A builder of machining lines needs one handling arm to serve a row of machining centres. Today each machine has its own loader or an operator with a hoist. The line builder buys under a yearly frame contract and installs the sets in halls that are already in use. It wants a floor track that carries a heavy six-axis arm, delivered as one set with the arm.

The track stands on the existing concrete floor in front of the machines, in coolant mist and falling swarf, and works three shifts. Fitters will step on it. The grippers already exist, and so do the cabinet, the air line and the cell's fence.

The maker is a steel fabrication and machine shop that works with a foundry. Its only long milling machine is a light router that can't drive a face mill, and it has no gear grinder.

| Need | Target or limit |
|---|---|
| Volume | 120 sets a year |
| Load at the tool flange | 210 kg |
| Travel | at least 3.6 m |
| Track speed | 1.5 m/s; 3.6 m in 3.5 s |
| Half turn with full load, arm stretched | 2.5 s |
| Reach, upright axis to wrist centre | at least 2.4 m |
| Arm's foot above the floor | at most 650 mm |
| Floor space, arm parked | 6.6 x 1.95 m |
| Mass of the set | at most 4,000 kg |
| Return to a taught place | within 0.5 mm |
| Floor | 250 mm slab, up to 8 mm high or low; no pits |
| Person stepping on the track | 1,000 N |
| Gripper face | ISO 9409-1-125-6-M10 |
| Supply | 380 V three-phase; 6 bar air, also wanted at the elbow |
| Emergency stop | two channels, torque off (ISO 10218-1) |
| Price, ex works | about 90,000 euros |

# The design

## What the stretched arm does to the track

I estimate the carriage at 590 kg and the arm at 1,250 kg. With the load, 2,050 kg moves.

The worst steady case is the arm stretched sideways, taken here with the load centred at the flange. Load, wrist, elbow and lower arm tip the carriage with 2.06 x 2.87 + 0.83 x 2.64 + 1.81 x 1.4 + 2.21 x 0.8 = 12.4 kN m. With the rails 744 mm apart, the near one carries 20.1/2 + 12.4/0.744 = 27 kN. The far one is pulled up with 6.6 kN.

## Choices that the limits settle

| Question | Option | At the brief's limits | Result |
|---|---|---|---|
| Guides | Wheels on flat bars | To stay down they need a gauge of 12.4/10.05 = 1.23 m; the set grows to 2.2 m wide | too wide |
| | Profile rails | Blocks also hold upward | chosen |
| Cables | Chain under the bed's cover | Its loop is 537 mm high; with cross members below and deck above, the arm's foot passes 650 mm | too high |
| | Chain in a trough beside the bed | Set is 1,744 mm wide | chosen |
| Track drive | Ball screw, 50 mm, lead 40 | Needs 2,250 rpm; whirls near 650 rpm over 4.6 m | fails |
| | Rack and pinion | Length doesn't matter | chosen |
| Lower arm's weight | Counterweight | 5.9 kN m at 0.6 m takes 1 t; set passes 4 t | too heavy |
| | Springs | 165 kg | chosen |
| Wrist motors | At the wrist | Three of 11 kg add 0.41 kN m at J3, which leaves next to nothing for the forearm's own weight | fails |
| | Behind the elbow | They help to balance the forearm | chosen |

## A bed that a light router can finish

The price aim rules out a cast bed 5.2 m long. Two 200 x 200 x 8 box beams stand on six cross tubes and twelve feet. Only narrow welded strips are milled, with an end mill in long passes: two runs for the rails and one for the rack, each with a 7 mm shoulder.

Feet stand 900 mm apart. Picking up 210 kg at full side reach adds 9.0 kN to the near rail. The near beam then sags 0.018 mm and the far one rises 0.014 mm, which makes about 0.12 mm at the flange. At 1,800 mm pitch that would be eight times as much, more than the whole 0.5 mm.

The bed's length is travel 4,098 + saddle 900 + two buffers and strikers 202 = 5,200 mm. Each foot has a jack screw and two M20 studs. It can drop 10 mm and rise 14 mm. The trough's stands have no jack screws. They stand on 8 mm of packing, which goes down to 0 where the floor is 8 mm high and up to 16 where it is 8 mm low. A screw keeps each plate under its foot until the anchor clamps it; plates thinner than 6 mm lie loose till then.

The cover is 4 mm sheet and stays closed. The carriage reaches round it: saddles below its level, risers 10 mm outside its edges, deck above. Guards cover the rack and wrap the pinion.

Thirteen cross bars of 80 x 12 mm, at most 460 mm apart, carry the cover to within 10 mm of its edges. On spans of 920 mm a foot at the edge, which loads about half the width, would make 310 MPa, and S235 yields at 235. At 460 mm it makes 155 MPa, or 180 if only 100 mm of the width shares the load. The outermost bars stand 120 mm from the end plates, clear of the buffers; a foot at the cover's very end makes 162 MPa, or 188 on 100 mm. Each bar reaches 130 mm past its support, where the same foot makes 1,000 x 130/1,920 = 68 MPa. The saddles pass 17 mm below the bars.

## Driving and stopping two tonnes

The pinion rolls 320 mm a turn. At 3,000 rpm and 10:1 that is 1.6 m/s. The motor's 13 N m rated and 35 N m peak give about 2.4 and 6.5 kN at the rack.

A 3.6 m run in 3.5 s needs 1.36 m/s², or 2.8 kN. Run without a pause, the mean load is 2.8 x √(2.2/3.5) = 2.2 kN, before friction and the motor's own inertia.

The gearbox stands on a plate that slides 2 mm each way, and push screws set the backlash.

A runaway at 1.6 m/s brings 2.62 kJ, and the motor still pushing over the 40 mm stroke adds 0.26 kJ. Its rotor, as drawn, adds about 0.24 kJ. Two buffers take 3.36 kJ, only 0.24 more than all three; check them against the weighed carriage and arm.

## Six joints, from the load back

Reach is 312 + 1,075 sin 76° + √(1,280² + 225²) = 2,655 mm. All joints use bought cycloidal reducers with their own main bearings. Available torque is motor x ratio x 0.8, capped by the gearing.

| Axis | Ratio | Needed | Rated / peak, kN m |
|---|---|---|---|
| J1 | 162 | about 2,800 kg m²; full speed in 0.5 s at peak | 3.88 / 12.25 |
| J2 | 204 | 10.2 kN m, less 5.9 from the springs; at 40°, 8.2 less 3.8 | 4.88 / 16.28 |
| J3 | 193 | 2.06 x 1.51 + 0.83 x 1.28 + 1.81 x 0.045 = 4.25 kN m | 4.63 / 12.25 |
| J4 | 157 | 1.06 kN m, load 300 mm beyond the flange | 1.6 / 4.0 |
| J5 | 161 | 1.06 kN m, same case | 1.6 / 4.0 |
| J6 | 81 | 0.41 kN m, load 200 mm off the axis | 0.84 / 1.2 |

The fastest motor is J5's: 140°/s x 161/6 = 3,760 rpm, of 4,000 allowed.

The balancer's two nested springs have 76 N/mm. At 76° they pull 34 kN on a 174 mm lever, which makes the 5.9 kN m.

Three concentric shafts run through the forearm. Bevel gears turn the corner to J5 and J6, and sliding splines keep the arm's growth with heat off them.

## Materials and processes at 120 sets a year

| Pieces | Material | Process | What it asks of the shape |
|---|---|---|---|
| Beams, cross tubes, strips, soles | S235 | sawn and welded; strips and soles then milled | stock to mill after welding |
| Feet, flanges, end plates, covers and their bars, trough | S235; end plates S355 | laser cut, some bent | one thickness a piece |
| Deck, drive saddle | S235 | flame cut, seats milled | raised or sunk seats |
| Base, turret, lower arm, balancer can, fork | ductile iron | sand cast | draft, cores, milling stock |
| Elbow housing, forearm, wrist head | A356, T6 | sand cast | the same; light, as J2 and J3 carry them |
| Wrist spur gears | 16MnCr5 | hobbed, case hardened | flanks stay unground |
| Wrist shafts | hardened shafting | sawn, ends ground, key slots milled | one diameter outside |
| Balancer springs | spring steel | hot wound, peened, preset | ground ends |

Sand moulds suit this volume. J1's gear pair, the rack and its pinion are bought ground. So are rails, blocks, reducers, motors, chain and lubricator bought.

## Cables, air and oil

The closed chain carries power, feedback, 24 V, earth and air. In the arm, cables lie a loose turn in the base, rise through J1's hollow centre, and those for elbow and wrist follow the lower arm in a sleeve. Air ends at a coupling on the elbow. The lubricator feeds six guide blocks and a felt wheel on the rack.

## Building it and getting back in

1. Weld and stress relieve the bed, mill the seats, paint.
2. Anchor the floor plates, level the bed, fit rails and rack.
3. Fit blocks, saddles and drive, then ends, cover bars and cover, risers and deck. The bars reach over the saddles, so they go on after them.
4. Pack the trough's stands level, then lay trough and chain.
5. Build the arm from the base out, with balancer, fork and head made up on the bench.

To change a guide block, four M20 eyebolts lift deck and arm off together; then the cover and its bars come off over the saddles.

## Check against the brief

| Target | Verdict |
|---|---|
| 120 a year | to be tested: the processes suit it, but the shop's hours are not added up |
| 210 kg at the flange | torque met on J1 and J4 to J6; with the load centred at the flange, J2 needs 4.4 of 4.88 kN m and J3 4.25 of 4.63, too close until the arm's parts are weighed; 300 mm beyond it, both pass their rating; the reducers' bearings are still to be checked for tilting |
| Travel 3.6 m | met: 4,098 mm between buffers, 4,068 between overtravel switches |
| 1.5 m/s; 3.6 m in 3.5 s | met for single runs: 1.6 m/s, and 2.8 kN of 6.5; not met for runs without a pause: the motor's rotor, as drawn, takes all of the 0.2 kN left, and friction comes on top; if the cell needs such runs, fit a bigger motor |
| Half turn 2.5 s | met: 2.0 s |
| Reach 2.4 m | met: 2,655 mm |
| Foot at most 650 mm | met: 580 mm |
| 6.6 x 1.95 m | met: 5.92 x 1.74 m |
| 4,000 kg | likely: 3,200 kg at first, 3,700 with all pieces added up; that is 7.5% under, so castings and weldments are to be weighed before release |
| Return within 0.5 mm | to be tested |
| Floor 8 mm high or low | met: the bed goes 10 down and 14 up, the trough on its packing 8 down and 8 up; the anchors' hold in the 250 mm slab has to be worked out |
| 1,000 N step | cover met on paper: at most 188 MPa with a foot at the cover's edge, where S235 yields at 235; the step is to be tested. Rack guard missed: 1,000 x 250/99 = 2,530 MPa at its free end, so it gives way until it lies on the rack, 8 mm below; it needs thicker plate on closer posts |
| Gripper face, 380 V, air | met: six M10 on 125 mm, register 160; 380 V motors; 6 bar couplings at base and elbow |
| Two-channel stop | not shown: two overtravel switches, brakes on all motors, but the existing cabinet cuts the torque; its circuit is to be checked to ISO 10218-1, then tested |
| Mist and swarf | cover, guards, scrapers and lip seals; to be tested |
| Three shifts | open: the lives of guides, rack, reducers and springs must be reckoned from the cell's cycle |
| Price | not costed; box beams, milled strips and bought reducers serve it |

Still open:

- A load centred 300 mm beyond the flange takes J2 and J3 up to about 5% over rated torque at full stretch. The buyer must say where the load's centre lies; that far out, both need stronger motors, and J3 a bigger reducer too, as its 4.87 kN m would leave next to nothing of the 4.9 that the reducer is rated for.
- The overtravel switches open 15 mm before the buffers. They cut the torque and drop the brakes too late to stop a fast carriage, so the controller's own limits must slow it. If the buyer's cabinet has no safe ones, it must get them, or the buffers alone stop a runaway. Moving the trip plates inward doesn't help: even the motor's peak force needs 0.4 m to stop from full speed, and that much at both ends would leave only 3.3 m of travel.

Trade-offs that I accept:
- Unground wrist gears will be louder and less even.
- The springs, the T6 treatment and the bevel gears need specialists.

design.py (build123d, millimetres) builds the pieces and their assembly, and ends with product, the parts list, where each made piece names the folder of its shop programs. Its other words: bodies: what moves as one, the first standing still; joins: how the copies of a body hold; joints: a tree, each at 0 in the pose drawn; stops: copies that meet at the end of a range; loops: pins that close a linkage; couples: gears, screws, belts and cables; springs: their two ends; cables: drawn only; order: each copy with the way it comes from, and how far; show: about six seconds of the product at work; stands: false if it is held, hung or bolted down; mounted: what a wall, door or bench holds; along: threaded on before the wire is fixed; carries: the load of its use; yearly: how many are made in a year; spec: the ratings, loads, sizes and flows of such a product; drives: what moves each axis; tools: tool points with their payload; tolerances: datums, sizes and fits that matter, by piece. Part 1 of 6:

FILE: design.py
"""Covered floor track (seventh axis) that carries a six-axis arm of the 210 kg class.

The track runs along y, with its cable trough on +x. The arm's pieces have X forward, Y to its left and Z up.
"""
import math
from bisect import bisect
from collections import defaultdict
from contextlib import contextmanager
from functools import cache
from itertools import accumulate
from typing import NamedTuple

from build123d import *


# ---- Bed
BED_L = 5200
BEAM, BEAM_WALL, BEAM_R = 200, 8, 16
BEAM_X, BEAM_Z = 345, 220
BEAM_OUT, BEAM_TOP = BEAM_X + BEAM / 2, BEAM_Z + BEAM / 2
CROSS_W, CROSS_H, CROSS_WALL = 200, 100, 10
CROSS_Z = BEAM_Z - BEAM / 2 - CROSS_H / 2
FOOT_PITCH, FIRST_FOOT, FEET = 900, 275, 6
FOOT_YS = [FIRST_FOOT + FOOT_PITCH * k for k in range(FEET)]
FOOT_W, FOOT_L, FOOT_T, FOOT_Z = 90, 220, 25, 30
FOOT_SCREW_X, FOOT_SCREW_PITCH, STUD_L, JACK_L = 492, 50, 90, 70
GUSSET_T, GUSSET_H, GUSSET_EYE, GUSSET_Y = 20, 130, 25, 100
FLOOR_X, FLOOR_W, FLOOR_L, FLOOR_T = 455, 170, 260, 20
ANCHOR_X, ANCHOR_Y, ANCHOR_HS = 592, 100, {16: 55, 12: 40}
FLANGE_T = 25
END_W, END_LOW, END_TOP, END_T, END_R = 950, 35, 540, 20, 20
END_SCREW_X, END_SCREW_ZS = 340, (125, 257)
SPLICE_X, SPLICE_ZS, SPLICE_D = 443, (120, 215), 22  # for a further length of bed
BUFFER_D, BUFFER_L, BUFFER_Z = 98, 86, 400  # two take 3.36 kJ
EARTH_Y, EARTH_Z = 1900, 160  # where trough and bed are bonded

# ---- Guides: size 45 profile rail with flanged blocks
RAIL_X, RAIL_W, RAIL_H, RAIL_PITCH = 372, 45, 38, 105
SEAT_W, SEAT_T, SEAT_HOLES, SEATS, SHOULDER = 80, 25, 16, 3, 7  # in three lengths
WELD_STOCK = 5  # on each face that is milled after welding
SEAT_L = SEAT_HOLES * RAIL_PITCH
RAIL_L, RAIL_TRIM = SEATS * SEAT_L, 10  # a rail stops that short of its seat's ends, clear of the buffers
RAIL_Y, RAIL_Z = (BED_L - RAIL_L) / 2, BEAM_TOP + SEAT_T - SHOULDER
BLOCK_W, BLOCK_L, BLOCK_TOP, BLOCK_LOW = 120, 139, 60, 9.5
BLOCK_SPOTS = [(x, y) for x in (-50, 50) for y in (-40, 40)]
BLOCK_YS = (-340, 0, 340)

# ---- Rack and pinion: module 4, helical, 320 mm a turn
RACK_MODULE, HELIX, RACK_TEETH, PINION_TEETH, FELT_TEETH = 4, 19.528, 75, 24, 17
RACK_L, RACK_H, RACKS, RACK_Y, RACK_Z, PITCH_X = 1000, 39, 5, 25, 303, 520
RACK_PITCH, RACK_BACK = RACK_L / RACK_TEETH, PITCH_X + RACK_MODULE - RACK_H
RACK_SPOTS = [(RACK_BACK + 14, 62.5 + 125 * k) for k in range(8)]
RACK_SEAT_W, RACK_SEAT_T = 75, 35
RACK_SEAT_TOP = RACK_Z + SHOULDER
RACK_SEAT_LOW = RACK_SEAT_TOP - RACK_SEAT_T
PINION_R, FELT_R = (teeth * RACK_PITCH / 2 / math.pi for teeth in (PINION_TEETH, FELT_TEETH))
PINION_W, PINION_HUB_D, PINION_HUB_L = 40, 56, 30
DRIVE_X, DRIVE_Y, FELT_Y = PITCH_X + PINION_R, -150, -40
GUARD_X, GUARD_W, GUARD_T, GUARD_POST_H, GUARD_POST_X, GUARD_POST_YS = 464, 66, 3, 40, 474, (250, 750)
TRIP_X, TRIP_W, TRIP_L, TRIP_T, TRIP_SCREW_X = 450, 200, 86, 5, 467

# ---- Cover
COVER_W, COVER_Z, COVER_T, COVER_LIP = 840, 470, 4, 24  # without its tread pattern
PANELS = (1840, 1220, 1220, 920)
PANEL_YS = [0, *accumulate(PANELS)]
COVER_SCREW_X, COVER_SCREW_END = 235, 28
SUPPORT_YS = (120, 520, 920, 1380, 1840, 2245, 2655, 3060, 3465, 3875, 4280, 4680, 5080)  # the first and last stand clear of the buffers
PANEL_ROWS = {1840: (920,), 1220: (405, 815), 920: ()}  # where a panel is screwed down between its ends
COVER_BAR, COVER_BAR_SCREW_X = (820, 80, 12), 200  # on each support, out to the cover's edges and over the saddles
SUPPORT_HALF, SUPPORT_FOOT, SUPPORT_L, SUPPORT_T = 275, 52, 100, 5
LEDGE_L, LEDGE_W, LEDGE_T, LEDGE_SCREW_XS = 540, 45, 25, (-255, -215, 215, 255)
LEDGE_Z = COVER_Z - COVER_T - LEDGE_T / 2

# ---- Carriage; its y counts from the arm's axis
CARRIAGE_Y = 4630
SADDLE_IN, SADDLE_OUT, SADDLE_L, SADDLE_T, SKIM = 305, 480, 900, 40, 1
SADDLE_Z = RAIL_Z + BLOCK_TOP - SKIM
SADDLE_TOP = SADDLE_Z + SADDLE_T
STRIKER_T, STRIKER_LOW, STRIKER_SCREW_X = 15, 355, 50
STOP_Y = BUFFER_L + STRIKER_T + SADDLE_L / 2
TRAVEL = (STOP_Y - CARRIAGE_Y, BED_L - STOP_Y - CARRIAGE_Y)
SHELF_OUT, SHELF_YS, SHELF_WINDOW = 735, (-400, 10), 160
RISER_X, RISER_W, RISER_SCREW_YS = 455, 50, (-410, -250, -100, 100, 250, 410)
DECK_LEFT, DECK_RIGHT, DECK_L, DECK_T, DECK_Z = -535, 790, 950, 40, 510
DECK_TOP = DECK_Z + DECK_T
DECK_EYE, DECK_WINDOW, DECK_SHIFT = 380, (214, 230), 19  # eye
LIFT_X, LIFT_Y = 510, 440  # M20 for eyebolts: deck and arm lift off as one; the guide blocks' screws are free once the cover and its bars are off too
SOLE_X, SOLE_W, SOLE_L, SOLE_T = 300, 90, 520, 30
SKIRT_T, SKIRT_LOW, SKIRT_RETURNS, SKIRT_SCREW_YS = 3, 335, (70, 110), (-400, -135, 135, 400)
MESH_XS, MESH_YS, MESH_T = (490, 700), (-285, 10), 20  # the plate that sets the backlash
MESH_SPOTS = [(x, DRIVE_Y + y) for x in (515, 675) for y in (-98, 98)]  # within the deck's window
SHIELD_X, SHIELD_LOW, SHIELD_T, SHIELD_SCREW_XS = 535, 280, 2, (545, 562)  # round the pinion
PUSH_X, PUSH_W, PUSH_L, PUSH_GAP = 720, 25, 160, 65
GEARBOX_FRAME, GEARBOX_FLANGE, GEARBOX_PILOT, GEARBOX_PCD, GEARBOX_SHAFT, GEARBOX_H, GEARBOX_RATIO = 140, 20, 130, 165, 40, 260, 10
SWITCH_XS, SWITCH_Y, SWITCH_Z, SWITCH_GAP, SWITCH_L, OVERRUN = (628, 592), -350, 315, 2, 70, 15  # both channels open that far before the buffers
SWITCH_SPOTS = [(x, SWITCH_Y) for x in SWITCH_XS]
TRIP_YS = [CARRIAGE_Y + at + SWITCH_Y + way * (TRIP_L / 2 - OVERRUN) for way, at in zip((-1, 1), TRAVEL)]
SWITCH_BRACKET_XS, SWITCH_BRACKET_YS, SWITCH_BRACKET_T = (572, 660, 720), (-388, -308), 3
OILER_X, OILER_Y, OILER_Z = 690, -405, 560
TANK, TANK_LID, PUMP = (190, 130, 160), (210, 150, 12), (150, 100, 115)
OILER_BRACKET_T, OILER_BRACKET_FOOT = 4, 62
METER_X, METER_Y, METER, METER_OUTLETS = 510, -330, (150, 26, 28), range(-45, 46, 15)
JUNCTION_X, JUNCTION_Y, JUNCTION = -360, 370, (130, 170, 235)
DECK_EARTH = (700, 200)

# ---- Trough and cable chain
TROUGH_X, TROUGH_W, TROUGH_H, TROUGH_T, TROUGH_Z = 920, 250, 130, 3, 60
TROUGH_Y, TROUGH_L, TROUGHS, TROUGH_SCREW_X, TROUGH_SCREW_END = 70, 1440, 4, 109, 25
TROUGH_FLOOR = TROUGH_Z + TROUGH_T
STRAP_L, STRAP_H, STRAP_T, STRAP_ZS = 80, 75, 6, (55, 100)
STAND_YS = [TROUGH_Y + TROUGH_L * k for k in range(TROUGHS + 1)]
STAND_HALF, STAND_FOOT, STAND_L, STAND_T = 145, 60, 100, 6
PACKING_W, PACKING_T, PACKING_SCREW_Y = 50, 8, 30  # 0 to 16 high, as the floor asks
GLIDE_HALF, GLIDE_FOOT, GLIDE_T = 96, 22, 2
LINK_PITCH, LINK_W, LINK_H, LINK_WALL, LINK_PIN, LINK_TURN = 125, 200, 70, 12, 20, 30
LOWER_LINKS, UPPER_LINKS, LOOP_HINGES = 30, 2, 180 // LINK_TURN
LINKS = LOWER_LINKS + LOOP_HINGES - 1 + UPPER_LINKS
LINK_BENDS = [LINK_TURN * (LOWER_LINKS <= k < LOWER_LINKS + LOOP_HINGES) for k in range(LINKS)]
LINK_ANGLES = list(accumulate(LINK_BENDS))
TOW_T, TOW_XS, TOW_TOP, TOW_REACH, TOW_FLOAT = 5, (600, 1050), 700, 60, 5
CHAIN_Y = CARRIAGE_Y + DECK_L / 2 + TOW_T + TOW_REACH - (LOWER_LINKS - UPPER_LINKS) * LINK_PITCH
CHAIN_PINS = list(accumulate((Vector(0, LINK_PITCH, 0).rotate(Axis.X, angle) for angle in LINK_ANGLES),
                             initial=Vector(TROUGH_X, CHAIN_Y, TROUGH_FLOOR + LINK_H / 2 + 0.2)))
TOW_Z = CHAIN_PINS[-1].Z
LANES = {"arm power": (-68, 30), "wrist power": (-39, 20), "arm feedback": (-18, 14), "air": (-1, 12), "24 V": (14, 10), "earth": (27, 6),
         "track feedback": (42, 9), "track power": (64, 14)}  # x and diameter

# ---- Arm: axes
J2_X, J2_Z, LOWER_L, J4_RISE, FORE_L, FLANGE_X = 312, 670, 1075, 225, 1280, 215
J2_ANGLE = -55


class Reducer(NamedTuple):
    """A cycloidal reducer with its own main bearings. z = 0 is the face on which its case sits; its output looks along +z."""
    lip_r: float
    lip: float
    body_r: float
    body: float
    case_screws: tuple  # thread, radius, count
    out_r: float
    out: float
    out_screws: tuple
    spigot_r: float
    input_d: float
    ratio: float
    rated: float  # N m; it bears 2.5 times that while it starts and stops
    kg: float


class Motor(NamedTuple):
    """An AC servo with spring brake and absolute encoder. z = 0 is its flange; the shaft points along +z."""
    frame: float
    flange: float
    length: float
    cap: float
    pilot: float
    pcd: float
    screw: int
    shaft: float
    reach: float
    key: float
    kg: float


RV1 = Reducer(245, 62, 205, 10, (12, 226, 10), 195, 65, (16, 160, 12), 125, 130, 37.34, 4900, 75)
RV2 = Reducer(206, 13, 185, 69, (12, 170, 16), 145, 15, (16, 110, 12), 80, 52, 203.52, 7000, 68)
RV3 = Reducer(170, 24, 135, 69, (12, 153, 12), 120, 26, (16, 90, 12), 60, 52, 192.75, 4900, 40)
RV4 = Reducer(118, 48, 90, 15, (8, 106, 12), 95, 50, (10, 84, 10), 45, 64, 61, 1600, 15)
RV5 = Reducer(128, 23, 98, 35, (8, 115, 12), 92, 25, (10, 78, 12), 50, 40, 61, 1600, 15)
RV6 = Reducer(100, 38, 72, 17, (8, 90, 12), 80, 50, (10, 62.5, 6), 0, 34, 81, 1000, 11)
TOOL_RECESS = (80, 8)  # the flange is ISO 9409-1-125-6-M10: register 160 h8, recess 80 H7, dowel 10 H7
J4_SCREW_ANGLES = (38, 66, 82, 98, 114)  # above and below the fork, where a straight key passes its barrel and cup
BIG = Motor(174, 18, 215, 45, 114.3, 200, 12, 35, 70, 10, 29)
TRACK_MOTOR = BIG._replace(length=150, cap=40, kg=17)
SMALL = Motor(130, 12, 160, 40, 110, 145, 8, 24, 50, 8, 11)

# ---- Base
BASE_H, BASE_R, BASE_TOP_R, BASE_WALL, BASE_ROOF = 235, 300, 238, 14, 30
BASE_FLANGE, BASE_PAD = (540, 680, 35), (125, 64, 3)
BASE_SPOTS = [(x * side, 302 * hand) for x in (160, 225) for side in (-1, 1) for hand in (-1, 1)]
BASE_DOWEL_Y, BASE_DOWEL = 322, 16
BOX_BACK, BOX_FRONT, BOX_W, BOX_H, BOX_WINDOW = -400, -120, 550, 205, (460, 125)
PANEL, PANEL_Z = (496, 170, 5), 107
SOCKETS = {"large": [(-195, 0)], "small": [(-125, -18), (135, -18), (198, -18)]}
SOCKET_SIZES, GLAND_FLATS, HOOD_H, GLAND_H = {"large": (43, 120), "small": (43, 73)}, {"large": 46, "small": 36}, 75, 14  # housings 24 B and 10 B, with glands M40 and M32
AIR_SPOTS, AIR_THREAD_L, BATTERY_LID = [(125, 46), (185, 46)], 16, (104, 90, 14)
DRAFT, STOCK, CROWN = 1.5, 3, 5.5  # crown: the stock at the parting, on a face that crosses it

# ---- Turret
TURRET_Z, TURRET_R, TURRET_RIM, TURRET_ROOF, TURRET_ROOM = 300, 335, 356, 380, 354
CHEEK_R, CHEEK_YS, CHEEK_BOSS_R, J2_MOTOR_Y = 215, (-35, 70), 135, -95
J1_MODULE, J1_TEETH, J1_WHEEL_Z, J1_WHEEL_W = 3, (30, 130), 322, 25
J1_MOTOR_ANGLE, J1_MOTOR_Z = 253, 436
J1_MOTOR = Vector(J1_MODULE * sum(J1_TEETH) / 2, 0, J1_MOTOR_Z).rotate(Axis.Z, J1_MOTOR_ANGLE)
TUBE_D, TUBE_WALL, TUBE_TOP, TUBE_FLANGE, TUBE_SEAL = 100, 5, 386, (150, 6), (100, 120, 12)
EAR_XS, EAR_Y, EAR_CLAMP = (20, 160), 440, (90, 392, 342)
POST_YS, BRACKET_Y, BRACKET_T = (-37, 8), 352, 45
BRACKET_SPOTS = [(x, z) for x in (-292, -165) for z in (330, 372)]
BRACKET_DOWEL, BRACKET_DOWEL_SPOTS = (20, 50), [(-262, 351), (-195, 351)]  # shut in between turret and bracket, they take the springs' 5 kN m
TUBE_BUSH_BORE, TUBE_BUSH_L, TUBE_BUSH_HEAD = 82, 15, (102, 12)
BUTTRESS_X, CABLE_COVER_T, CABLE_COVER_SPOTS = -205, 2, [(66, 695), (86, 580), (106, 468)]
STOP_BOSS_D, STOP_BOSS_H, STOP_BOSS_ANGLE = 56, 5, 23
LIFT_SPOTS = {"turret": [(x, z) for x in (-148, 8) for z in (358, 392)], "bracket": [(x, z) for x in (-292, -165) for z in (425, 459)]}  # M16, for the fork pockets by which the arm is lifted
J1_GREASE_SPOTS, J2_GREASE_R = [(-110, 110), (40, 115)], 108

# ---- Balancer
TRUNNION_X, TRUNNION_Y, TRUNNION_Z, TRUNNION_D = -250, 180, 655, 40
CRANK_R, CRANK_PIN_D, CRANK_SHANK_D, EYE_R, EYE_W = 175, 50, 44, 40, 45
CAN_R, CAN_BACK, CAN_FRONT, CAN_WALL, CAN_BOSS_Y, LID_T, LID_SPIGOT, LID_PCD = 145, -268, 240, 12, 168, 32, 4, 274
CAN_COVER_D, CAN_COVER_T, CAN_COVER_PCD = 170, 6, 130
CAN_LUG, CAN_LUG_AT = (40, 40), (-130, 116, -92)
ROD_D, ROD_THREAD, ROD_L, PISTON_D, PISTON_T, EYE_NECK = 40, 24, 520, 240, 20, 78
GUIDE_D, GUIDE_BORE, GUIDE_NECK, GUIDE_L = 70, 42, 60, 280
# Together 76 N/mm: 21.4 kN with the lower arm upright, and 33.9 kN at 76 degrees
SPRINGS, SPRING_FREE = {"outer": (236, 25, 9), "inner": (176, 19, 12)}, 770  # diameter, wire and active coils
SPRING_SEATS, SPRING_PLAY = {"outer": (-26, 10), "inner": (-18, 18)}, 3  # steps that centre them, from the rod's shoulder and from the can's mouth
CRANK = Vector(J2_X, TRUNNION_Y, J2_Z) + Vector(-CRANK_R, 0, 0).rotate(Axis.Y, J2_ANGLE)
CRANK_REACH = (CRANK - Vector(TRUNNION_X, TRUNNION_Y, TRUNNION_Z)).length
PISTON_X = CRANK_REACH - EYE_NECK - ROD_L
SPRING_FITTED = CAN_FRONT + SPRING_SEATS["outer"][1] - PISTON_X - SPRING_SEATS["outer"][0]

# ---- Lower arm: x runs up it, y forward, z to the arm's left from the parting
LOWER_Y = 225
LOWER_ROWS = [(70, -95, 180, -116, 18), (200, -75, 198, -116, 68), (350, -72, 178, -104, 88), (600, -85, 150, -66, 98),
              (750, -105, 136, -44, 104), (900, -126, 128, -30, 110), (1040, -130, 130, -24, 108)]
LOWER_WALL, LOWER_FULLNESS = 14, 6
HUB_R, HUB_OUT, HUB_FLOOR, HUB_RECESS_R = 215, 25, -100, 145
HEAD_R, HEAD_OUT, HEAD_FLOOR, HEAD_RECESS_R = 155, 115, 12, 120
CORE_HOLES = [(275, 72), (800, 14)]
LOWER_RIB, LOWER_RIB_W = [(470, 153), (730, 128), (730, 166, 5), (470, 160)], 28
CLAMP_PADS = [(400, 48, 98), (760, 14, HEAD_OUT)]
HOSE_D, CLAMP_H, CLAMP_W, CLAMP_T, CLAMP_SPAN = 53, 50, 36, 2, 100  # the clamps squeeze the sleeve by 3

# ---- Elbow housing and forearm; along the J4 axis, sizes count from above J3
J3_Y, J3_MOTOR_Y, J3_BARREL_R, J3_POCKET_R = 166, 45, 175, 128
GEARCASE_BACK, GEARCASE_FRONT, GEARCASE_R, GEAR_ROOM_R = -210, 210, 166, 140
SHROUD_XS, SHROUD_ZS, SHROUD_Y, SHROUD_DRAFT = (125, 165), (-125, 120), -162, 1.1
SHROUD_CLAMP, SHROUD_AIR, J3_GREASE_R, WRIST_GREASE = (-130, -30), (-135, 92), 100, (105, -45)
MOTOR_PLATE_T, MOTOR_PLATE_SCREW_R, MOTOR_PLATE_SCREWS = 20, 153, (0, 90, 180, 210, 240, 300, 330)
WRIST_MODULE, WHEEL_W, WHEEL_L = 2, 18, 32
WRIST_TEETH = {4: (28, 72), 5: (34, 66), 6: (40, 60)}  # stepped, so that each pinion passes clear of the wheels behind its own
WRIST_MOTOR_R, WRIST_MOTOR_Z = WRIST_MODULE * sum(WRIST_TEETH[4]) / 2, GEARCASE_BACK - MOTOR_PLATE_T
WRIST_MOTOR_ANGLES, WHEEL_ZS = {4: 270, 5: 44, 6: 136}, {4: -135, 5: -170, 6: -205}
THRUST_WASHERS = {5: (35.2, 52, 2.9), 6: (20.2, 40, 2.9)}
SHAFTS = {4: (50, 40, -135, 965), 5: (35, 25, -170, 1005), 6: (20, 0, -223, 1055)}  # outside, bore, ends
SHAFT_CONE = (0.45, 3)  # depth and length
SPLINES = {5: 34, 6: 42}  # the length of their four straight-sided grooves; they slide, so the arm's growth with heat never reaches the bevel gears
SPLINE_PLAY = 0.1  # off the width of each tooth that slides in such a groove
NEEDLES, NEEDLE_SUNK = {20: (26, 20), 25: (32, 20), 30: (37, 20), 35: (42, 20), 40: (47, 12)}, 35  # drawn cups by their shaft, outside and length
BEARINGS = {6004: (20, 42, 12), 6010: (50, 80, 16), 6204: (20, 47, 14), 6210: (50, 90, 20), 6911: (55, 80, 13), 6916: (80, 110, 16)}
JOURNAL_D, JOURNAL_BORE = 40, 32  # the long pinions' tips run in the bulkhead
KEY, KEY_L, KEY_SUNK = 6, 25, 2.5  # DIN 6885 A
DIMPLE = 1.5  # under a set screw
J4_Z, FORE_WALL, FORE_FLANGE, FORE_SPIGOT_R, FORE_SCREW_R = 930, 12, 22, 125, 151
FORE_WAIST = [(134, 240), (104, 370), (82, 790), (88, 850), (120, 892)]
FORE_WEB, FORE_SEAL = (879, 893), (50, 72, 8)  # they keep the J4 reducer's grease out of the hollow

# ---- Wrist; sizes count from the crossing of J4, J5 and J6
FORK_BACK, FORK_FLANGE_R, FORK_NECK_R, FORK_BARREL_R, FORK_CUP_R, FORK_LEFT = J4_Z + RV4.out - FORE_L, 112, 51, 70, 130, 61
FORK_NECK_BORE, FORK_ROOM_R, FORK_ROOM_Y = 82, 57, 45
J5_Y, J6_X = -98, FLANGE_X - RV6.out
BEVEL_MODULE, BEVEL_TEETH, MITRE_MODULE, MITRE_TEETH = 3, (25, 34), 2.5, 21
MITRE_FRONT, MITRE_BACK, BEVEL_BACK, SHIM_T = 20, 32, 50, 1  # from the cones' apex; each gear is set by a shim behind it, chosen to suit
SHIMS, THRUST_BEARING = {20: 28, 30: 42, 50: 62}, (30, 47, 4)  # DIN 988, by their shaft
NOSE_BEARING_Z, TAIL_BEARING_Z, BEVEL_END = 60, 272, 304  # along the bevel pinion
SPINDLE_DS, SPINDLE_LAND, SPINDLE_END = (30, 25), (250, 256), 262
SPINDLE_WASHER, SPINDLE_RING = (25.1, 29, 1), (23.9, 28.5, 1.2)
STUB_D, STUB_L, STUB_GRIP, STUB_SCREW_L = 20, 34, 12, 60  # the shanks of the gears in the J5 and J6 reducers
ROUND_NUTS = {20: (1, 32, 6), 50: (1.5, 70, 11)}  # DIN 981: pitch, outside, height
CROSS_D, CROSS_END, CROSS_TEETH, CROSS_GEAR_YS = 20, 121, (66, 44), (101, 115)
CROSS_X = WRIST_MODULE * sum(CROSS_TEETH) / 2
CARTRIDGE_D, CARTRIDGE_Y, CARTRIDGE_FLANGE, CARTRIDGE_PCD = 58, 91, (79, 5), 69
POD_YS, POD_RS, POD_WALL, POD_FLOOR, POD_COVER_T, POD_SEAL = (63, 122), (83, 61), 12, 98, 4, (80, 100, 10)
SIDE_R, SIDE_T, SIDE_X, SIDE_HALF = 133, 19, 150, 84
SIDE_SPOTS, SIDE_DOWEL_SPOTS = [(SIDE_X, z) for z in (-43, -15, 15, 43)], [(SIDE_X, z) for z in (-68, 68)]
WRIST_DOWEL, J4_DOWEL_R = (12, 40), 80  # two take the torque of J4, and two that of J5
DIAMOND_LAND, DIAMOND_W = 3.5, 10  # those of J4 have diamond heads, as the reducer's spigot centres the fork
SIDE_Y = J5_Y - RV5.out

# ---- Standard sizes
PITCH = {4: 0.7, 5: 0.8, 6: 1, 8: 1.25, 10: 1.5, 12: 1.75, 16: 2, 20: 2.5, 24: 3}
CLEARANCE = {4: 4.5, 5: 5.5, 6: 6.6, 8: 9, 10: 11, 12: 13.5, 16: 17.5, 20: 22, 24: 26}
TAP_DRILL = {4: 3.3, 5: 4.2, 6: 5, 8: 6.8, 10: 8.5, 12: 10.2, 16: 14, 20: 17.5, 24: 21}
COUNTERBORE = {5: 10, 6: 11, 8: 15, 10: 18, 12: 20, 16: 26, 20: 36}
CAP_HEAD = {4: (7, 3), 5: (8.5, 4), 6: (10, 5), 8: (13, 6), 10: (16, 8), 12: (18, 10), 16: (24, 14), 20: (30, 17)}  # ISO 4762: head, key
HEXAGON = {6: (10, 5.2, 4), 8: (13, 6.8, 5.3), 10: (16, 8.4, 6.4), 12: (18, 10.8, 7.5), 16: (24, 14.8, 10), 20: (30, 18, 12.5), 24: (36, 21.5, 15)}  # flats, nut, head
WASHER = {12: (13, 24, 2.5), 16: (17, 30, 3), 20: (21, 37, 3)}  # ISO 7089
CLAMP_HOLE = 8.5  # holds a large piece on the machine's table
EASY, RUNNING, SNUG, TIGHT = 0.15, 0.06, 0.01, 0.04  # play and interference, on the diameter
LEAD = 1  # chamfer at the mouth of a fit
MILLED_EDGE, HAND_EDGE = 0.5, 0.3  # by which cut edges are broken, with a chamfer mill or by hand
# The mouths of holes, the rims of milled seats and the edges of small plates are broken by hand too, and drawn square

X, Y, Z = Vector(1, 0, 0), Vector(0, 1, 0), Vector(0, 0, 1)
SIDES = (-1, 1)


# ======== Sketches and features

def facing(out, origin=(0, 0, 0), across=None):
    """A plane whose z is out."""
    return Plane(origin=origin, x_dir=across or (Y if abs(out.X) > 0.9 else X), z_dir=out)


def polar(r, angle):
    return r * math.cos(math.radians(angle)), r * math.sin(math.radians(angle))


def circle_of(plane, r, count, start=0):
    return [plane.from_local_coords(polar(r, start + 360 * k / count)) for k in range(count)]


def outline(points):
    """A face through (x, y) corners; (x, y, r) rounds that corner."""
    corners, ends = [Vector(p[0], p[1]) for p in points], []
    for k, here in enumerate(corners):
        back, on = (corners[k - 1] - here).normalized(), (corners[(k + 1) % len(corners)] - here).normalized()
        r, half = points[k][2] if len(points[k]) > 2 else 0, math.radians(back.get_angle(on)) / 2
        ends.append((here + back * (r / math.tan(half)), here + (back + on).normalized() * (r / math.sin(half) - r), here + on * (r / math.tan(half))) if r else (here, None, here))
    edges = []
    for (a, middle, b), (c, _, _) in zip(ends, ends[1:] + ends[:1]):
        edges += [Edge.make_three_point_arc(a, middle, b)] if middle is not None else []
        edges += [Edge.make_line(b, c)] if (c - b).length > 1e-6 else []
    return Face(Wire(edges))


def oblong(x0, x1, y0, y1, r=0):
    return [(x0, y0, r), (x1, y0, r), (x1, y1, r), (x0, y1, r)]


def centred(w, h, r=0, x=0, y=0):
    return oblong(x - w / 2, x + w / 2, y - h / 2, y + h / 2, r)


def octagon(w, cut, r=0):
    a, b = w / 2, w / 2 - cut
    return [(x, y, r) for x, y in ((a, -b), (a, b), (b, a), (-b, a), (-a, b), (-a, -b), (-b, -a), (b, -a))]


def hexagon(flats):
    return [polar(flats / math.sqrt(3), 60 * k) for k in range(6)]


def disc(d, x=0, y=0):
    return Face(Wire.make_circle(d / 2, Plane((x, y, 0))))


def beside(points, by, closed=True):
    """The corners moved by that much to the left of the way that they run."""
    corners, out = [Vector(p[0], p[1]) for p in points], []
    for k, here in enumerate(corners):
        ways = [(b - a).normalized() for a, b, there in ((corners[k - 1], here, k > 0), (here, corners[(k + 1) % len(corners)], k < len(corners) - 1)) if there or closed]
        mean = (ways[0] + ways[-1]).normalized()
        moved = here + Z.cross(mean) * (by / mean.dot(ways[0]))
        out.append((moved.X, moved.Y, *points[k][2:]))
    return out


def slab(sketch, low, high, plane=Plane.XY, mode=Mode.ADD):
    """Extrudes a sketch between two heights over its plane."""
    face = outline(sketch) if isinstance(sketch, list) else sketch
    extrude(plane.offset(low) * face, high - low, dir=plane.z_dir, mode=mode)


def spin(profile, plane=Plane.XY, mode=Mode.ADD):
    """Revolves (radius, height) corners about the plane's z."""
    revolve(plane.location * Plane.XZ.location * outline(profile), Axis(plane.origin, plane.z_dir), mode=mode)


def drafted(points, low, high, plane=Plane.XY, edge=0, draft=DRAFT, mode=Mode.ADD):
    """Extrudes anticlockwise corners both ways from the parting plane, with draft and rounded edges."""
    heights = sorted({low, 0, high})
    rims = [(plane.offset(h) * outline(beside(points, abs(h) * math.tan(math.radians(draft))))).outer_wire() for h in heights]
    solid = Solid.make_loft(rims, ruled=True)
    if edge:
        ends = solid.faces().sort_by(Axis(plane.origin, plane.z_dir))
        solid = solid.fillet(edge, [e for face, h in ((ends[0], low), (ends[-1], high)) if h for e in face.edges()])
    add(solid, mode=mode)


class Fold(NamedTuple):
    """Bent sheet of one section. path: one face's corners; the metal lies to its left, from low to high over the plane."""
    path: list
    t: float
    low: float
    high: float
    plane: Plane

    def turns(self):
        ways = [Vector(b) - Vector(a) for a, b in zip(self.path, self.path[1:])]
        return [math.copysign(a.get_angle(b), a.cross(b).Z) for a, b in zip(ways, ways[1:])]


def fold(sheet):
    """The inside radius is one thickness, and the blank's edges are broken all round."""
    turns = [0, *sheet.turns(), 0]
    near = [(*p, turn and sheet.t * (1 + (turn > 0))) for p, turn in zip(sheet.path, turns)]
    far = [(*p, turn and sheet.t * (1 + (turn < 0))) for p, turn in zip(beside(sheet.path, sheet.t, closed=False), turns)]
    with BuildPart() as strip:
        slab(near + far[::-1], sheet.low, sheet.high, sheet.plane)
        low, along, high = strip.edges().group_by(Axis(sheet.plane.origin, sheet.plane.z_dir))
        tips = [along.sort_by_distance(sheet.plane.from_local_coords(side[k][:2]))[0] for side in (near, far) for k in (0, -1)]
        chamfer([*low, *high, *tips], HAND_EDGE)
    add(strip.part)


def break_edges(plate, by=HAND_EDGE):
    """Round both faces of a plate that lies on its z."""
    low, *_, high = plate.edges().group_by(Axis.Z)
    chamfer([*low, *high], by)


def hat(half, height, foot):
    return [(-half - foot, 0), (-half, 0), (-half, height), (half, height), (half, 0), (half + foot, 0)]


class Holes(NamedTuple):
    """Like holes, with their mouths at the points and out pointing away from the metal.

    clear, sink and tap are named by their thread; drill, ream and bore by their diameter; face clears a round seat of that diameter.
    sunk: the depth of a counterbore. over: how high the metal stands above the mouth beforehand. cast: the hole that is there already.
    lead: the chamfer that leads a bearing or seal in.
    """
    kind: str
    d: float
    at: list
    out: Vector
    depth: float
    sunk: float = 0
    through: bool = False
    over: float = 0
    cast: float = 0
    lead: float = 0

    def profile(self):
        top, bottom = self.over + 0.01, -self.depth - 0.01 * (self.through or self.kind in ("clear", "sink"))
        r = (CLEARANCE[self.d] if self.kind in ("clear", "sink") else self.d) / 2
        if self.kind == "sink":
            wall = [(1.12 * self.d + top, top), (r, r - 1.12 * self.d), (r, bottom)]
        elif self.kind == "clear" and (self.sunk or self.over):
            wall = [(COUNTERBORE[self.d] / 2, top), (COUNTERBORE[self.d] / 2, -self.sunk), (r, -self.sunk), (r, bottom)]
        elif self.lead:
            wall = [(r + self.lead + top, top), (r, -self.lead), (r, bottom)]
        else:
            wall = [(r, top), (r, bottom)]
        if self.kind == "tap" and not self.through:
            r, bottom = TAP_DRILL[self.d] / 2, bottom - 2 * PITCH[self.d]
            wall += [(r, -self.depth), (r, bottom)]
        pointed = self.kind in ("tap", "drill", "ream") and not self.through
        return [(0, top), *wall, (0, bottom - 0.6 * r * pointed)]

    def seats(self, frame=Location(), lift=0):
        """Where the screws, nuts or washers of these holes lie."""
        return [frame * facing(self.out, Vector(p) + self.out * (lift - self.sunk)).location for p in self.at]

    def threads(self):
        return [{"male": False, "d": self.d, "pitch": PITCH[self.d], "from": tuple(p), "to": tuple(Vector(p) - self.out * self.depth)} for p in self.at]


class Flat(NamedTuple):
    """A milled oblong seat about the plane's origin; the metal stood over it by that much."""
    plane: Plane
    w: float
    h: float
    over: float
    corner: float = 10


class Spigot(NamedTuple):
    """A milled face out to that diameter, on which a pilot of diameter d is left standing."""
    plane: Plane
    d: float
    outside: float
    over: float


def room(feature):
    """The solids that a feature takes away."""
    if isinstance(feature, Flat):
        return [Solid.extrude(feature.plane * outline(centred(feature.w, feature.h, feature.corner)), feature.plane.z_dir * (feature.over + 0.01))]
    if isinstance(feature, Spigot):
        return [feature.plane.location * Solid.revolve(Plane.XZ * outline(oblong(feature.d / 2, feature.outside / 2, 0, feature.over)), 360, Axis.Z)]
    hole = Solid.revolve(Plane.XZ * outline(feature.profile()), 360, Axis.Z)
    return [facing(feature.out, p).location * hole for p in feature.at]


def cut(*features):
    add([solid for feature in features for solid in room(feature)], mode=Mode.SUBTRACT)


def level(spots, z):
    return [(x, y, z) for x, y in spots]


def taps(d, at, out, depth, through=False):
    return Holes("tap", d, at, out, depth, through=through)


def clamp_holes(at, out, depth, over=0):
    return Holes("drill", CLAMP_HOLE, at, out, depth, through=True, over=over)


def bore(d, plane, depth, cast=0, over=0, lead=0):
    return Holes("bore", d, [plane.origin], plane.z_dir, depth, over=over, cast=cast, lead=lead)


def seat(d, plane, over, cast=0):
    return Holes("face", d, [plane.origin], plane.z_dir, 0, over=over, cast=cast)


def teeth(module, count, helix=0):
    """An involute wheel's section, 20 degrees, with a tooth on +x and the root that a hob leaves."""
    lean, normal = math.cos(math.radians(helix)), math.radians(20)
    r, pressure = module * count / 2 / lean, math.atan(math.tan(normal) / lean)
    base, half = r * math.cos(pressure), (math.pi / 2 - 0.04) / count
    tip_r, sunk = module / 4, module
    land = math.pi * r / count - half * r - (sunk * math.tan(normal) + tip_r / math.cos(normal)) / lean

    def flank(radius):
        roll = math.acos(base / radius)
        return radius, half + math.tan(pressure) - pressure - math.tan(roll) + roll

    def root(shift):
        grown = 1 + tip_r / math.hypot(shift, sunk)
        return math.hypot(shift * grown, r - sunk * grown), math.pi / count - math.atan2(shift * grown, r - sunk * grown) + (shift - land) / r

    form = max(root(sunk / math.tan(pressure))[0], base)
    side = [flank(r + module), flank((r + module + form) / 2), flank(form), root(sunk * 0.8), (r - 1.25 * module, math.pi / count)]
    row = [(radius, -angle) for radius, angle in side[::-1]] + [(r + module, 0)] + side[:-1]
    points = [Vector(polar(radius, math.degrees(angle) + 360 * k / count)) for k in range(count) for radius, angle in row]
    return Face(Wire([Edge.make_three_point_arc(points[k], points[k + 1], points[(k + 2) % len(points)]) for k in range(0, len(points), 2)]))


def in_mesh(angle, pinion, wheel):
    """How far a pinion is turned that stands at that angle round an unturned wheel."""
    return angle + 180 + 180 / pinion + angle * wheel / pinion


def keyway(w, to, low, high, mode=Mode.SUBTRACT):
    slab(oblong(0, to, -w / 2, w / 2), low, high, mode=mode)


def section(x, y0, y1, z0, z1, fullness):
    """A link's outline across x, widest at z = 0, from where both halves lean in by twice the draft."""
    y, half, edges = (y0 + y1) / 2, (y1 - y0) / 2, []
    for high in (z1, z0):
        lean = math.tan(math.radians(2 * DRAFT)) * abs(high)
        turns = [k * math.pi / 400 for k in range(401)]
        rise = [abs(math.sin(t)) ** (2 / fullness) if 0 < k < 400 else 0 for k, t in enumerate(turns)]
        fine = [Vector(x, y + (half - lean * r) * math.copysign(abs(math.cos(t)) ** (2 / fullness), math.cos(t)), high * r) for t, r in zip(turns, rise)]
        run = [0, *accumulate((b - a).length for a, b in zip(fine, fine[1:]))]
        spots = [(bisect(run, s := run[-1] * k / 16) - 1, s) for k in range(1, 16)]
        points = [fine[0], *(fine[i] + (fine[i + 1] - fine[i]) * ((s - run[i]) / (run[i + 1] - run[i])) for i, s in spots), fine[-1]]
        ways = [Vector(0, -lean, way * high).normalized() * (run[-1] / 16) for way in (1, -1)]
        edges.append(Edge.make_spline(points, ways, parameters=list(range(17)), scale=False))
    return Wire(edges)


def row_at(rows, x):
    """The row at x, on curves that pass through the given rows and never overshoot them."""
    rates = [[(v - u) / (b[0] - a[0]) for u, v in zip(a, b)] for a, b in zip(rows, rows[1:])]
    slopes = [rates[0], *([2 * p * q / (p + q) if p * q > 0 else 0 for p, q in zip(a, b)] for a, b in zip(rates, rates[1:])), rates[-1]]
    k = min(bisect([row[0] for row in rows], x), len(rows) - 1) - 1
    h = rows[k + 1][0] - rows[k][0]
    t = (x - rows[k][0]) / h
    return [(1 + 2 * t) * (1 - t) ** 2 * a + t * (1 - t) ** 2 * h * p + t * t * (3 - 2 * t) * b + t * t * (t - 1) * h * q
            for a, b, p, q in zip(rows[k], rows[k + 1], slopes[k], slopes[k + 1])]


def lofted(rows, start, end, fullness, wall=0):
    even = [row_at(rows, start + (end - start) * k / 13) for k in range(14)]
    add(Solid.make_loft([section(x, y0 + wall, y1 - wall, z0 + wall, z1 - wall, fullness) for x, y0, y1, z0, z1 in even]))


# ======== Standard parts

def shank(d, length, top=0):
    return [(0, -length), (d / 2 - 0.6, -length), (d / 2, 0.6 - length), (d / 2, top)]


@cache
def make_screw(standard, d, length):
    head, key = CAP_HEAD[d]
    with BuildPart() as screw:
        if standard == "ISO4762":
            spin([*shank(d, length), (head / 2, 0), (head / 2, 0.9 * d), (0.44 * head, d), (0, d)])
            slab(hexagon(key), 0.45 * d, d, mode=Mode.SUBTRACT)
        elif standard == "ISO7380":
            spin([*shank(d, length), (0.875 * d, 0), (0.875 * d, 0.1 * d), (0.66 * d, 0.4 * d), (0.36 * d, 0.55 * d), (0, 0.55 * d)])
            slab(hexagon(0.6 * d), 0.2 * d, d, mode=Mode.SUBTRACT)
        elif standard == "ISO10642":
            spin([*shank(d, length, -0.62 * d), (1.12 * d, 0), (0, 0)])
            slab(hexagon(0.62 * d), -0.44 * d, 0, mode=Mode.SUBTRACT)
        elif standard == "ISO4017":
            spin([*shank(d, length), (0, 0)])
            slab(hexagon(HEXAGON[d][0]), 0, HEXAGON[d][2])
        else:
            spin([*shank(d, length), (0, 0)])
            if standard == "ISO4026":
                slab(hexagon(d / 2), -d / 2, 0, mode=Mode.SUBTRACT)
    return screw.part


@cache
def make_nut(d, height=None):
    with BuildPart() as nut:
        slab(hexagon(HEXAGON[d][0]), 0, height or HEXAGON[d][1])
        slab(disc(d), 0, d, mode=Mode.SUBTRACT)
    return nut.part


@cache
def make_lock_nut(d):
    flats, height = HEXAGON[d][:2]
    with BuildPart() as nut:
        slab(hexagon(flats), 0, height)
        spin([(0, height), (0.47 * flats, height), (0.47 * flats, 1.2 * height), (0.4 * flats, 1.34 * height), (0, 1.34 * height)])
        slab(disc(d), 0, 2 * d, mode=Mode.SUBTRACT)
    return nut.part


@cache
def make_ring(inside, outside, height):
    """A washer, spacer, bush, seal or bearing ring, standing on z = 0."""
    with BuildPart() as ring:
        spin(oblong(inside / 2, outside / 2, 0, height))
    return ring.part


@cache
def make_dowel(d, length):
    with BuildPart() as dowel:
        spin([(0, 0), (0.4 * d, 0), (d / 2, d / 10), (d / 2, length - d / 10), (0.4 * d, length), (0, length)])
    return dowel.part


@cache
def make_race(inside, outside, width, outer):
    """A ball bearing's inner ring with its balls, or its outer ring."""
    split, groove, play = (3 * inside + outside) / 8, (outside - inside) / 10, 0.03 * outer
    way = [(split + play, 0), (split + play, width / 3 - play), (split + groove + play, width / 3 - play), (split + groove + play, 2 * width / 3 + play), (split + play, 2 * width / 3 + play), (split + play, width)]
    with BuildPart() as race:
        spin([*way, ((outside if outer else inside) / 2, width), ((outside if outer else inside) / 2, 0)])
    return race.part


def make_bearing_ring(size, outer):
    inside, outside, width = BEARINGS[size]
    return make_race(inside - SNUG, outside, width, outer)


def make_shim(shaft):
    return make_ring(shaft + 0.1, SHIMS[shaft], SHIM_T)


def make_round_nut(d):
    _, outside, height = ROUND_NUTS[d]
    with BuildPart() as nut:
        spin([(d / 2, 0), (outside / 2 - 3, 0), (outside / 2, 2), (outside / 2, height), (d / 2, height)])
        with BuildSketch():
            with PolarLocations(outside / 2, 4):
                Rectangle(4, 5)
        extrude(amount=height, mode=Mode.SUBTRACT)
    return nut.part


@cache
def make_key(length):
    with BuildPart() as key:
        with BuildSketch():
            SlotOverall(length, KEY)
        extrude(amount=KEY)
        chamfer(key.faces().sort_by(Axis.Z)[0].edges() + key.faces().sort_by(Axis.Z)[-1].edges(), 0.3)
    return key.part


def make_hard_dowel(d, length):
    return make_dowel(d + 2 * SNUG, length)


def make_diamond_pin(d, length):
    """Its shank is pressed in; its head is relieved along x, and bears on two lands."""
    half = [(DIAMOND_LAND / 2, -d / 2), (DIAMOND_W / 2, 0), (DIAMOND_LAND / 2, d / 2)]
    with BuildPart() as pin:
        slab(outline(half + [(-x, -y) for x, y in half]) & disc(d - 2 * SNUG), length / 2, length)
        slab(disc(2 * d), 0, length / 2)
        add(make_hard_dowel(d, length), mode=Mode.INTERSECT)
    return pin.part


LUG_T, LUG_L, LUG_R = 1.5, 24, 4


def make_earth_lug():
    """Its barrel lies along +x."""
    with BuildPart() as lug:
        slab(disc(12) + outline(oblong(0, 12, -LUG_R, LUG_R)) - disc(6.4), 0, LUG_T)
        slab(centred(2 * LUG_R, 2 * LUG_R, 3, 0, LUG_R), 10, LUG_L, facing(X))
    return lug.part


def grease_holes(at, out, wall, over=0):
    """Inlet and outlet of a gear room; plugs close them."""
    return taps(10, at, out, wall, True)._replace(over=over)


def make_seal(shaft, outside, w):
    """Rubber-covered case, lip and garter spring."""
    r, h = shaft / 2, (outside - shaft) / 2
    ring = [(0.93, 0), (1, 0.1), (1, 0.9), (0.93, 1), (0.76, 1), (0.72, 0.95), (0.72, 0.28)]
    lip = [(0.3, 0.28), (0.25, 0.42), (0.3, 0.56), (0.3, 0.76), (0.36, 0.8), (0.36, 0.88), (0.3, 0.95), (0.23, 0.95), (0, 0.72), (0.205, 0.28), (0.22, 0)]
    with BuildPart() as seal:
        with BuildSketch(Plane.XZ):
            with BuildLine():
                Polyline(*[(r + a * h, b * w) for a, b in ring], *[(r + a * w, b * w) for a, b in lip], close=True)
            make_face()
            with Locations((r + 0.34 * w, 0.66 * w)):
                Circle(0.07 * w)
        revolve(axis=Axis.Z)
    return seal.part


def keyseat(d, z, length=KEY_L, out=X):
    return Flat(facing(out, out * (d / 2 - KEY_SUNK) + Z * z), KEY, length, KEY_SUNK, KEY / 2)


@cache
def make_motor_body(motor):
    half = motor.frame / 2
    with BuildPart() as body:
        slab(octagon(motor.frame, 0.05 * motor.frame), -motor.flange, 0)
        slab(octagon(motor.frame - 2, 0.3 * motor.frame, 6), -motor.length, -motor.flange)
        for z in (0.25, 0.7):  # joints of end shield, stator pack and brake
            slab(disc(2 * motor.frame) - outline(octagon(motor.frame - 5, 0.3 * motor.frame, 6)), -z * motor.length - 2, -z * motor.length, mode=Mode.SUBTRACT)
        slab(disc(motor.pilot - RUNNING), 0, 3)
        power = facing(X, (half - 2, 0, -0.82 * motor.length))
        slab(centred(0.3 * motor.frame, 0.25 * motor.frame, 4), 0, 12, power)
        slab(disc(0.2 * motor.frame), 12, 36, power)  # power and brake plug
        spin([(0, 3), (motor.shaft / 2 + 0.03, 3), *rotor_profile(motor, 0.03), (0, -motor.length)], mode=Mode.SUBTRACT)
        cut(motor_screws(motor))
    return body.part


def rotor_profile(motor, play=0):
    """Journal, magnet drum, brake disc and the encoder's stub."""
    r, drum, length = motor.shaft / 2 + play, 0.26 * motor.frame + 20 * play, motor.length
    return [(r, -0.2 * length + play), (drum, -0.2 * length + play), (drum, -0.68 * length - play), (r, -0.68 * length - play), (r, -0.8 * length + play),
            (1.3 * drum, -0.8 * length + play), (1.3 * drum, -0.85 * length - play), (r / 2, -0.85 * length - play), (r / 2, -length)]


MOTOR_SHOULDER, MOTOR_END_TAP = 6, taps(12, [(0, 0, BIG.reach)], Z, 28)


@cache
def make_motor_rotor(motor):
    with BuildPart() as rotor:
        spin([(0, motor.reach), (motor.shaft / 2 - 1, motor.reach), (motor.shaft / 2, motor.reach - 1), *rotor_profile(motor), (0, -motor.length)])
        keyway(motor.key, motor.shaft / 2 + 3, 10, motor.reach - 6, Mode.ADD)
        if motor is BIG:
            slab(disc(motor.shaft + 10), 3.5, MOTOR_SHOULDER)
            cut(MOTOR_END_TAP)
    return rotor.part


@cache
def make_motor_cap(motor):
    """The absolute encoder in its red cover."""
    with BuildPart() as cap:
        slab(octagon(motor.frame - 6, 0.29 * motor.frame, 12), -motor.length - 0.45 * motor.cap, -motor.length)
        fillet(cap.faces().sort_by(Axis.Z)[0].edges(), 8)
        slab(centred(0.56 * motor.frame, 0.42 * motor.frame, 20), -motor.length - motor.cap, -motor.length - 0.45 * motor.cap)
        fillet(cap.faces().sort_by(Axis.Z)[0].edges(), 8)
        slab(disc(18), 0, 0.3 * motor.frame, facing(X, (0.2 * motor.frame, 0, -motor.length - 0.7 * motor.cap)))  # feedback plug
        slab(disc(0.36 * motor.frame), -motor.length - 0.6 * motor.cap, -motor.length, mode=Mode.SUBTRACT)
    return cap.part


def motor_screws(motor):
    return Holes("clear", motor.screw, circle_of(Plane.XY.offset(-motor.flange), motor.pcd / 2, 4, 45), -Z, motor.flange)


def motor_taps(motor, plane):
    """In the face on which a motor sits; the plane is the motor's."""
    return taps(motor.screw, circle_of(plane, motor.pcd / 2, 4, 45), -plane.z_dir, 2 * motor.screw - 2)


def case_screws(rv, plane=Plane.XY):
    d, r, count = rv.case_screws
    return Holes("clear", d, circle_of(plane.offset(rv.lip), r, count, 180 / count), plane.z_dir, rv.lip, d + 1)


def case_taps(rv, plane, out=1):
    d, r, count = rv.case_screws
    return taps(d, circle_of(plane, r, count, 180 / count), plane.z_dir * out, 2 * d + 2)


def out_spots(rv, plane):
    _, r, count = rv.out_screws
    return [plane.from_local_coords(polar(r, side * angle)) for side in SIDES for angle in J4_SCREW_ANGLES] if rv is RV4 else circle_of(plane, r, count)


def out_taps(rv):
    d = rv.out_screws[0]
    return taps(d, out_spots(rv, Plane.XY.offset(rv.out)), Z, 2 * d + 2)


def out_screws(rv, plane, grip, sunk=0, over=0):
    """Through the link that sits on a reducer's output; the plane is the reducer's."""
    return Holes("clear", rv.out_screws[0], out_spots(rv, plane.offset(rv.out + grip)), plane.z_dir, grip, sunk, over=over)


def carrier_rim(rv, play=0):
    inner = min(rv.out_r, rv.body_r - 8) + play
    return [(inner, -rv.body), (inner, 2 - play), (rv.out_r + 4 + play, 2 - play), (rv.out_r + 4 + play, 8 + play), (rv.out_r + play, 8 + play)]

def input_collar(rv, play=0):
    r = rv.input_d / 2 + play
    return [(r, -play), (r + 5, -play), (r + 5, 8 + play), (r, 8 + play)]


@cache
def make_reducer_case(rv):
    with BuildPart() as case:
        spin([*carrier_rim(rv, 0.03), (rv.out_r + 0.03, rv.lip), (rv.lip_r - 1, rv.lip), (rv.lip_r, rv.lip - 1), (rv.lip_r, 0),
              (rv.body_r - 0.03, 0), (rv.body_r - 0.03, 1 - rv.body), (rv.body_r - 1, -rv.body)])
        cut(case_taps(rv, Plane.XY.offset(-rv.body), -1) if rv is RV2 else case_screws(rv))
    return case.part


TUBE_TAPS = taps(6, circle_of(Plane.XY.offset(RV1.out + 5), 68, 4, 45), Z, 14)
J4_DOWELS = Holes("ream", WRIST_DOWEL[0], circle_of(Plane.XY.offset(RV4.out), J4_DOWEL_R, 2), Z, WRIST_DOWEL[1] / 2 + 2)


@cache
def make_reducer_output(rv):
    r, hollow = rv.input_d / 2 + 0.03, {RV1: TUBE_D / 2 + 0.05, RV4: 38, RV5: 4}.get(rv, 0)
    recess = [(TOOL_RECESS[0] / 2, rv.out), (TOOL_RECESS[0] / 2, rv.out - TOOL_RECESS[1]), (0, rv.out - TOOL_RECESS[1])]
    nose = [(rv.spigot_r - 0.03, rv.out), (rv.spigot_r - 0.03, rv.out + 4), (rv.spigot_r - 1, rv.out + 5), (hollow, rv.out + 5)] if rv.spigot_r else recess
    with BuildPart() as output:
        spin([*carrier_rim(rv), (rv.out_r, rv.out - 1), (rv.out_r - 1, rv.out), *nose, (hollow, rv.lip - 2), (r, rv.lip - 2), *input_collar(rv, 0.03)[::-1], (r, -rv.body)])
        cut(out_taps(rv), *[TUBE_TAPS] * (rv is RV1), *[J4_DOWELS] * (rv is RV4))
        if rv is RV6:
            cut(Holes("ream", 10, [(*polar(rv.out_screws[1], 30), rv.out)], Z, 12))
    return output.part


def reducer_input(rv, back, inside=0):
    """The input sleeve, from z = back into the reducer."""
    spin([(inside / 2, back), (rv.input_d / 2, back), *input_collar(rv), (rv.input_d / 2, rv.lip - 3), (inside / 2, rv.lip - 3)])


# ======== Bed. Its pieces are drawn for the +x side; those of the other side are turned round.

BEAM_L = BED_L - 2 * FLANGE_T
ALONG = facing(Y, across=-X)  # a section across the track: its x is -x, its y is z
ACROSS = Plane.XZ  # the same, seen from the near end: heights over it run along -y
SUPPORT_SCREW_X = SUPPORT_HALF + SUPPORT_FOOT / 2 + 4


def tube_section(w, h, wall, r):
    return outline(centred(w, h, r)) - outline(centred(w - 2 * wall, h - 2 * wall, r - wall))


BEAM_EARTH = taps(6, [(BEAM / 2, EARTH_Y, EARTH_Z - BEAM_Z)], X, BEAM_WALL, True)


def beam_holes(side):
    return [taps(8, [(side * (SUPPORT_SCREW_X - BEAM_X), y + dy, BEAM / 2) for y in SUPPORT_YS for dy in (-30, 30)], Z, BEAM_WALL, True), *[BEAM_EARTH] * (side > 0)]


def make_beam(side):
    with BuildPart() as beam:
        slab(tube_section(BEAM, BEAM, BEAM_WALL, BEAM_R), FLANGE_T, FLANGE_T + BEAM_L, ALONG)
        cut(*beam_holes(side))
    return beam.part


def make_cross_tube():
    with BuildPart() as tube:
        slab(tube_section(CROSS_W, CROSS_H, CROSS_WALL, 2 * CROSS_WALL), -BEAM_OUT, BEAM_OUT, facing(X))
    return tube.part


FOOT_OUTLINE = oblong(BEAM_OUT, BEAM_OUT + FOOT_W, -FOOT_L / 2, FOOT_L / 2)
JACK_HOLE = taps(20, [(FOOT_SCREW_X, 0, FOOT_T)], Z, FOOT_T, True)
STUD_HOLES = Holes("clear", 20, [(FOOT_SCREW_X, y * FOOT_SCREW_PITCH, FOOT_T) for y in SIDES], Z, FOOT_T)


def make_foot():
    with BuildPart() as foot:
        slab(FOOT_OUTLINE, 0, FOOT_T)
        cut(JACK_HOLE, STUD_HOLES)
    return foot.part


GUSSET_OUTLINE = [(0, 0), (FOOT_W, 0), (FOOT_W, 8), (12, GUSSET_H), (0, GUSSET_H)]
GUSSET_HOLE = Holes("drill", GUSSET_EYE, [(34, 33, GUSSET_T)], Z, GUSSET_T, through=True)


def make_gusset():
    with BuildPart() as gusset:
        slab(GUSSET_OUTLINE, 0, GUSSET_T)
        cut(GUSSET_HOLE)
    return gusset.part


FLOOR_OUTLINE = oblong(FLOOR_X, FLOOR_X + FLOOR_W, -FLOOR_L / 2, FLOOR_L / 2, 15)
FLOOR_TAPS = taps(20, [(x, y, FLOOR_T) for x, y, _ in STUD_HOLES.at], Z, FLOOR_T, True)
ANCHOR_HOLES = Holes("clear", 16, [(ANCHOR_X, y * ANCHOR_Y, FLOOR_T) for y in SIDES], Z, FLOOR_T)


def make_floor_plate():
    with BuildPart() as plate:
        slab(FLOOR_OUTLINE, 0, FLOOR_T)
        cut(FLOOR_TAPS, ANCHOR_HOLES)
    return plate.part


def make_anchor(holes):
    """A bonded anchor with its washer and nut, as far as it stands out of the slab."""
    d, seated = holes.d, holes.depth + WASHER[holes.d][2]
    with BuildPart() as rod:
        spin([(0, 0), (d / 2, 0), (d / 2, ANCHOR_HS[d] - 1), (d / 2 - 1, ANCHOR_HS[d]), (0, ANCHOR_HS[d])])
        slab(disc(WASHER[d][1]), holes.depth, seated)
        slab(hexagon(HEXAGON[d][0]), seated, seated + HEXAGON[d][1])
    return rod.part


FLANGE_OUTLINE = [(BEAM_X - 110, 45, 5), (END_W / 2 - 5, 45, 5), (END_W / 2 - 5, 230, 5), (BEAM_OUT + 4, 250), (BEAM_OUT + 4, BEAM_TOP + 5, 5), (BEAM_X - 110, BEAM_TOP + 5, 5)]
FLANGE_TAPS = taps(20, [(END_SCREW_X, z, FLANGE_T) for z in END_SCREW_ZS], Z, FLANGE_T, True)
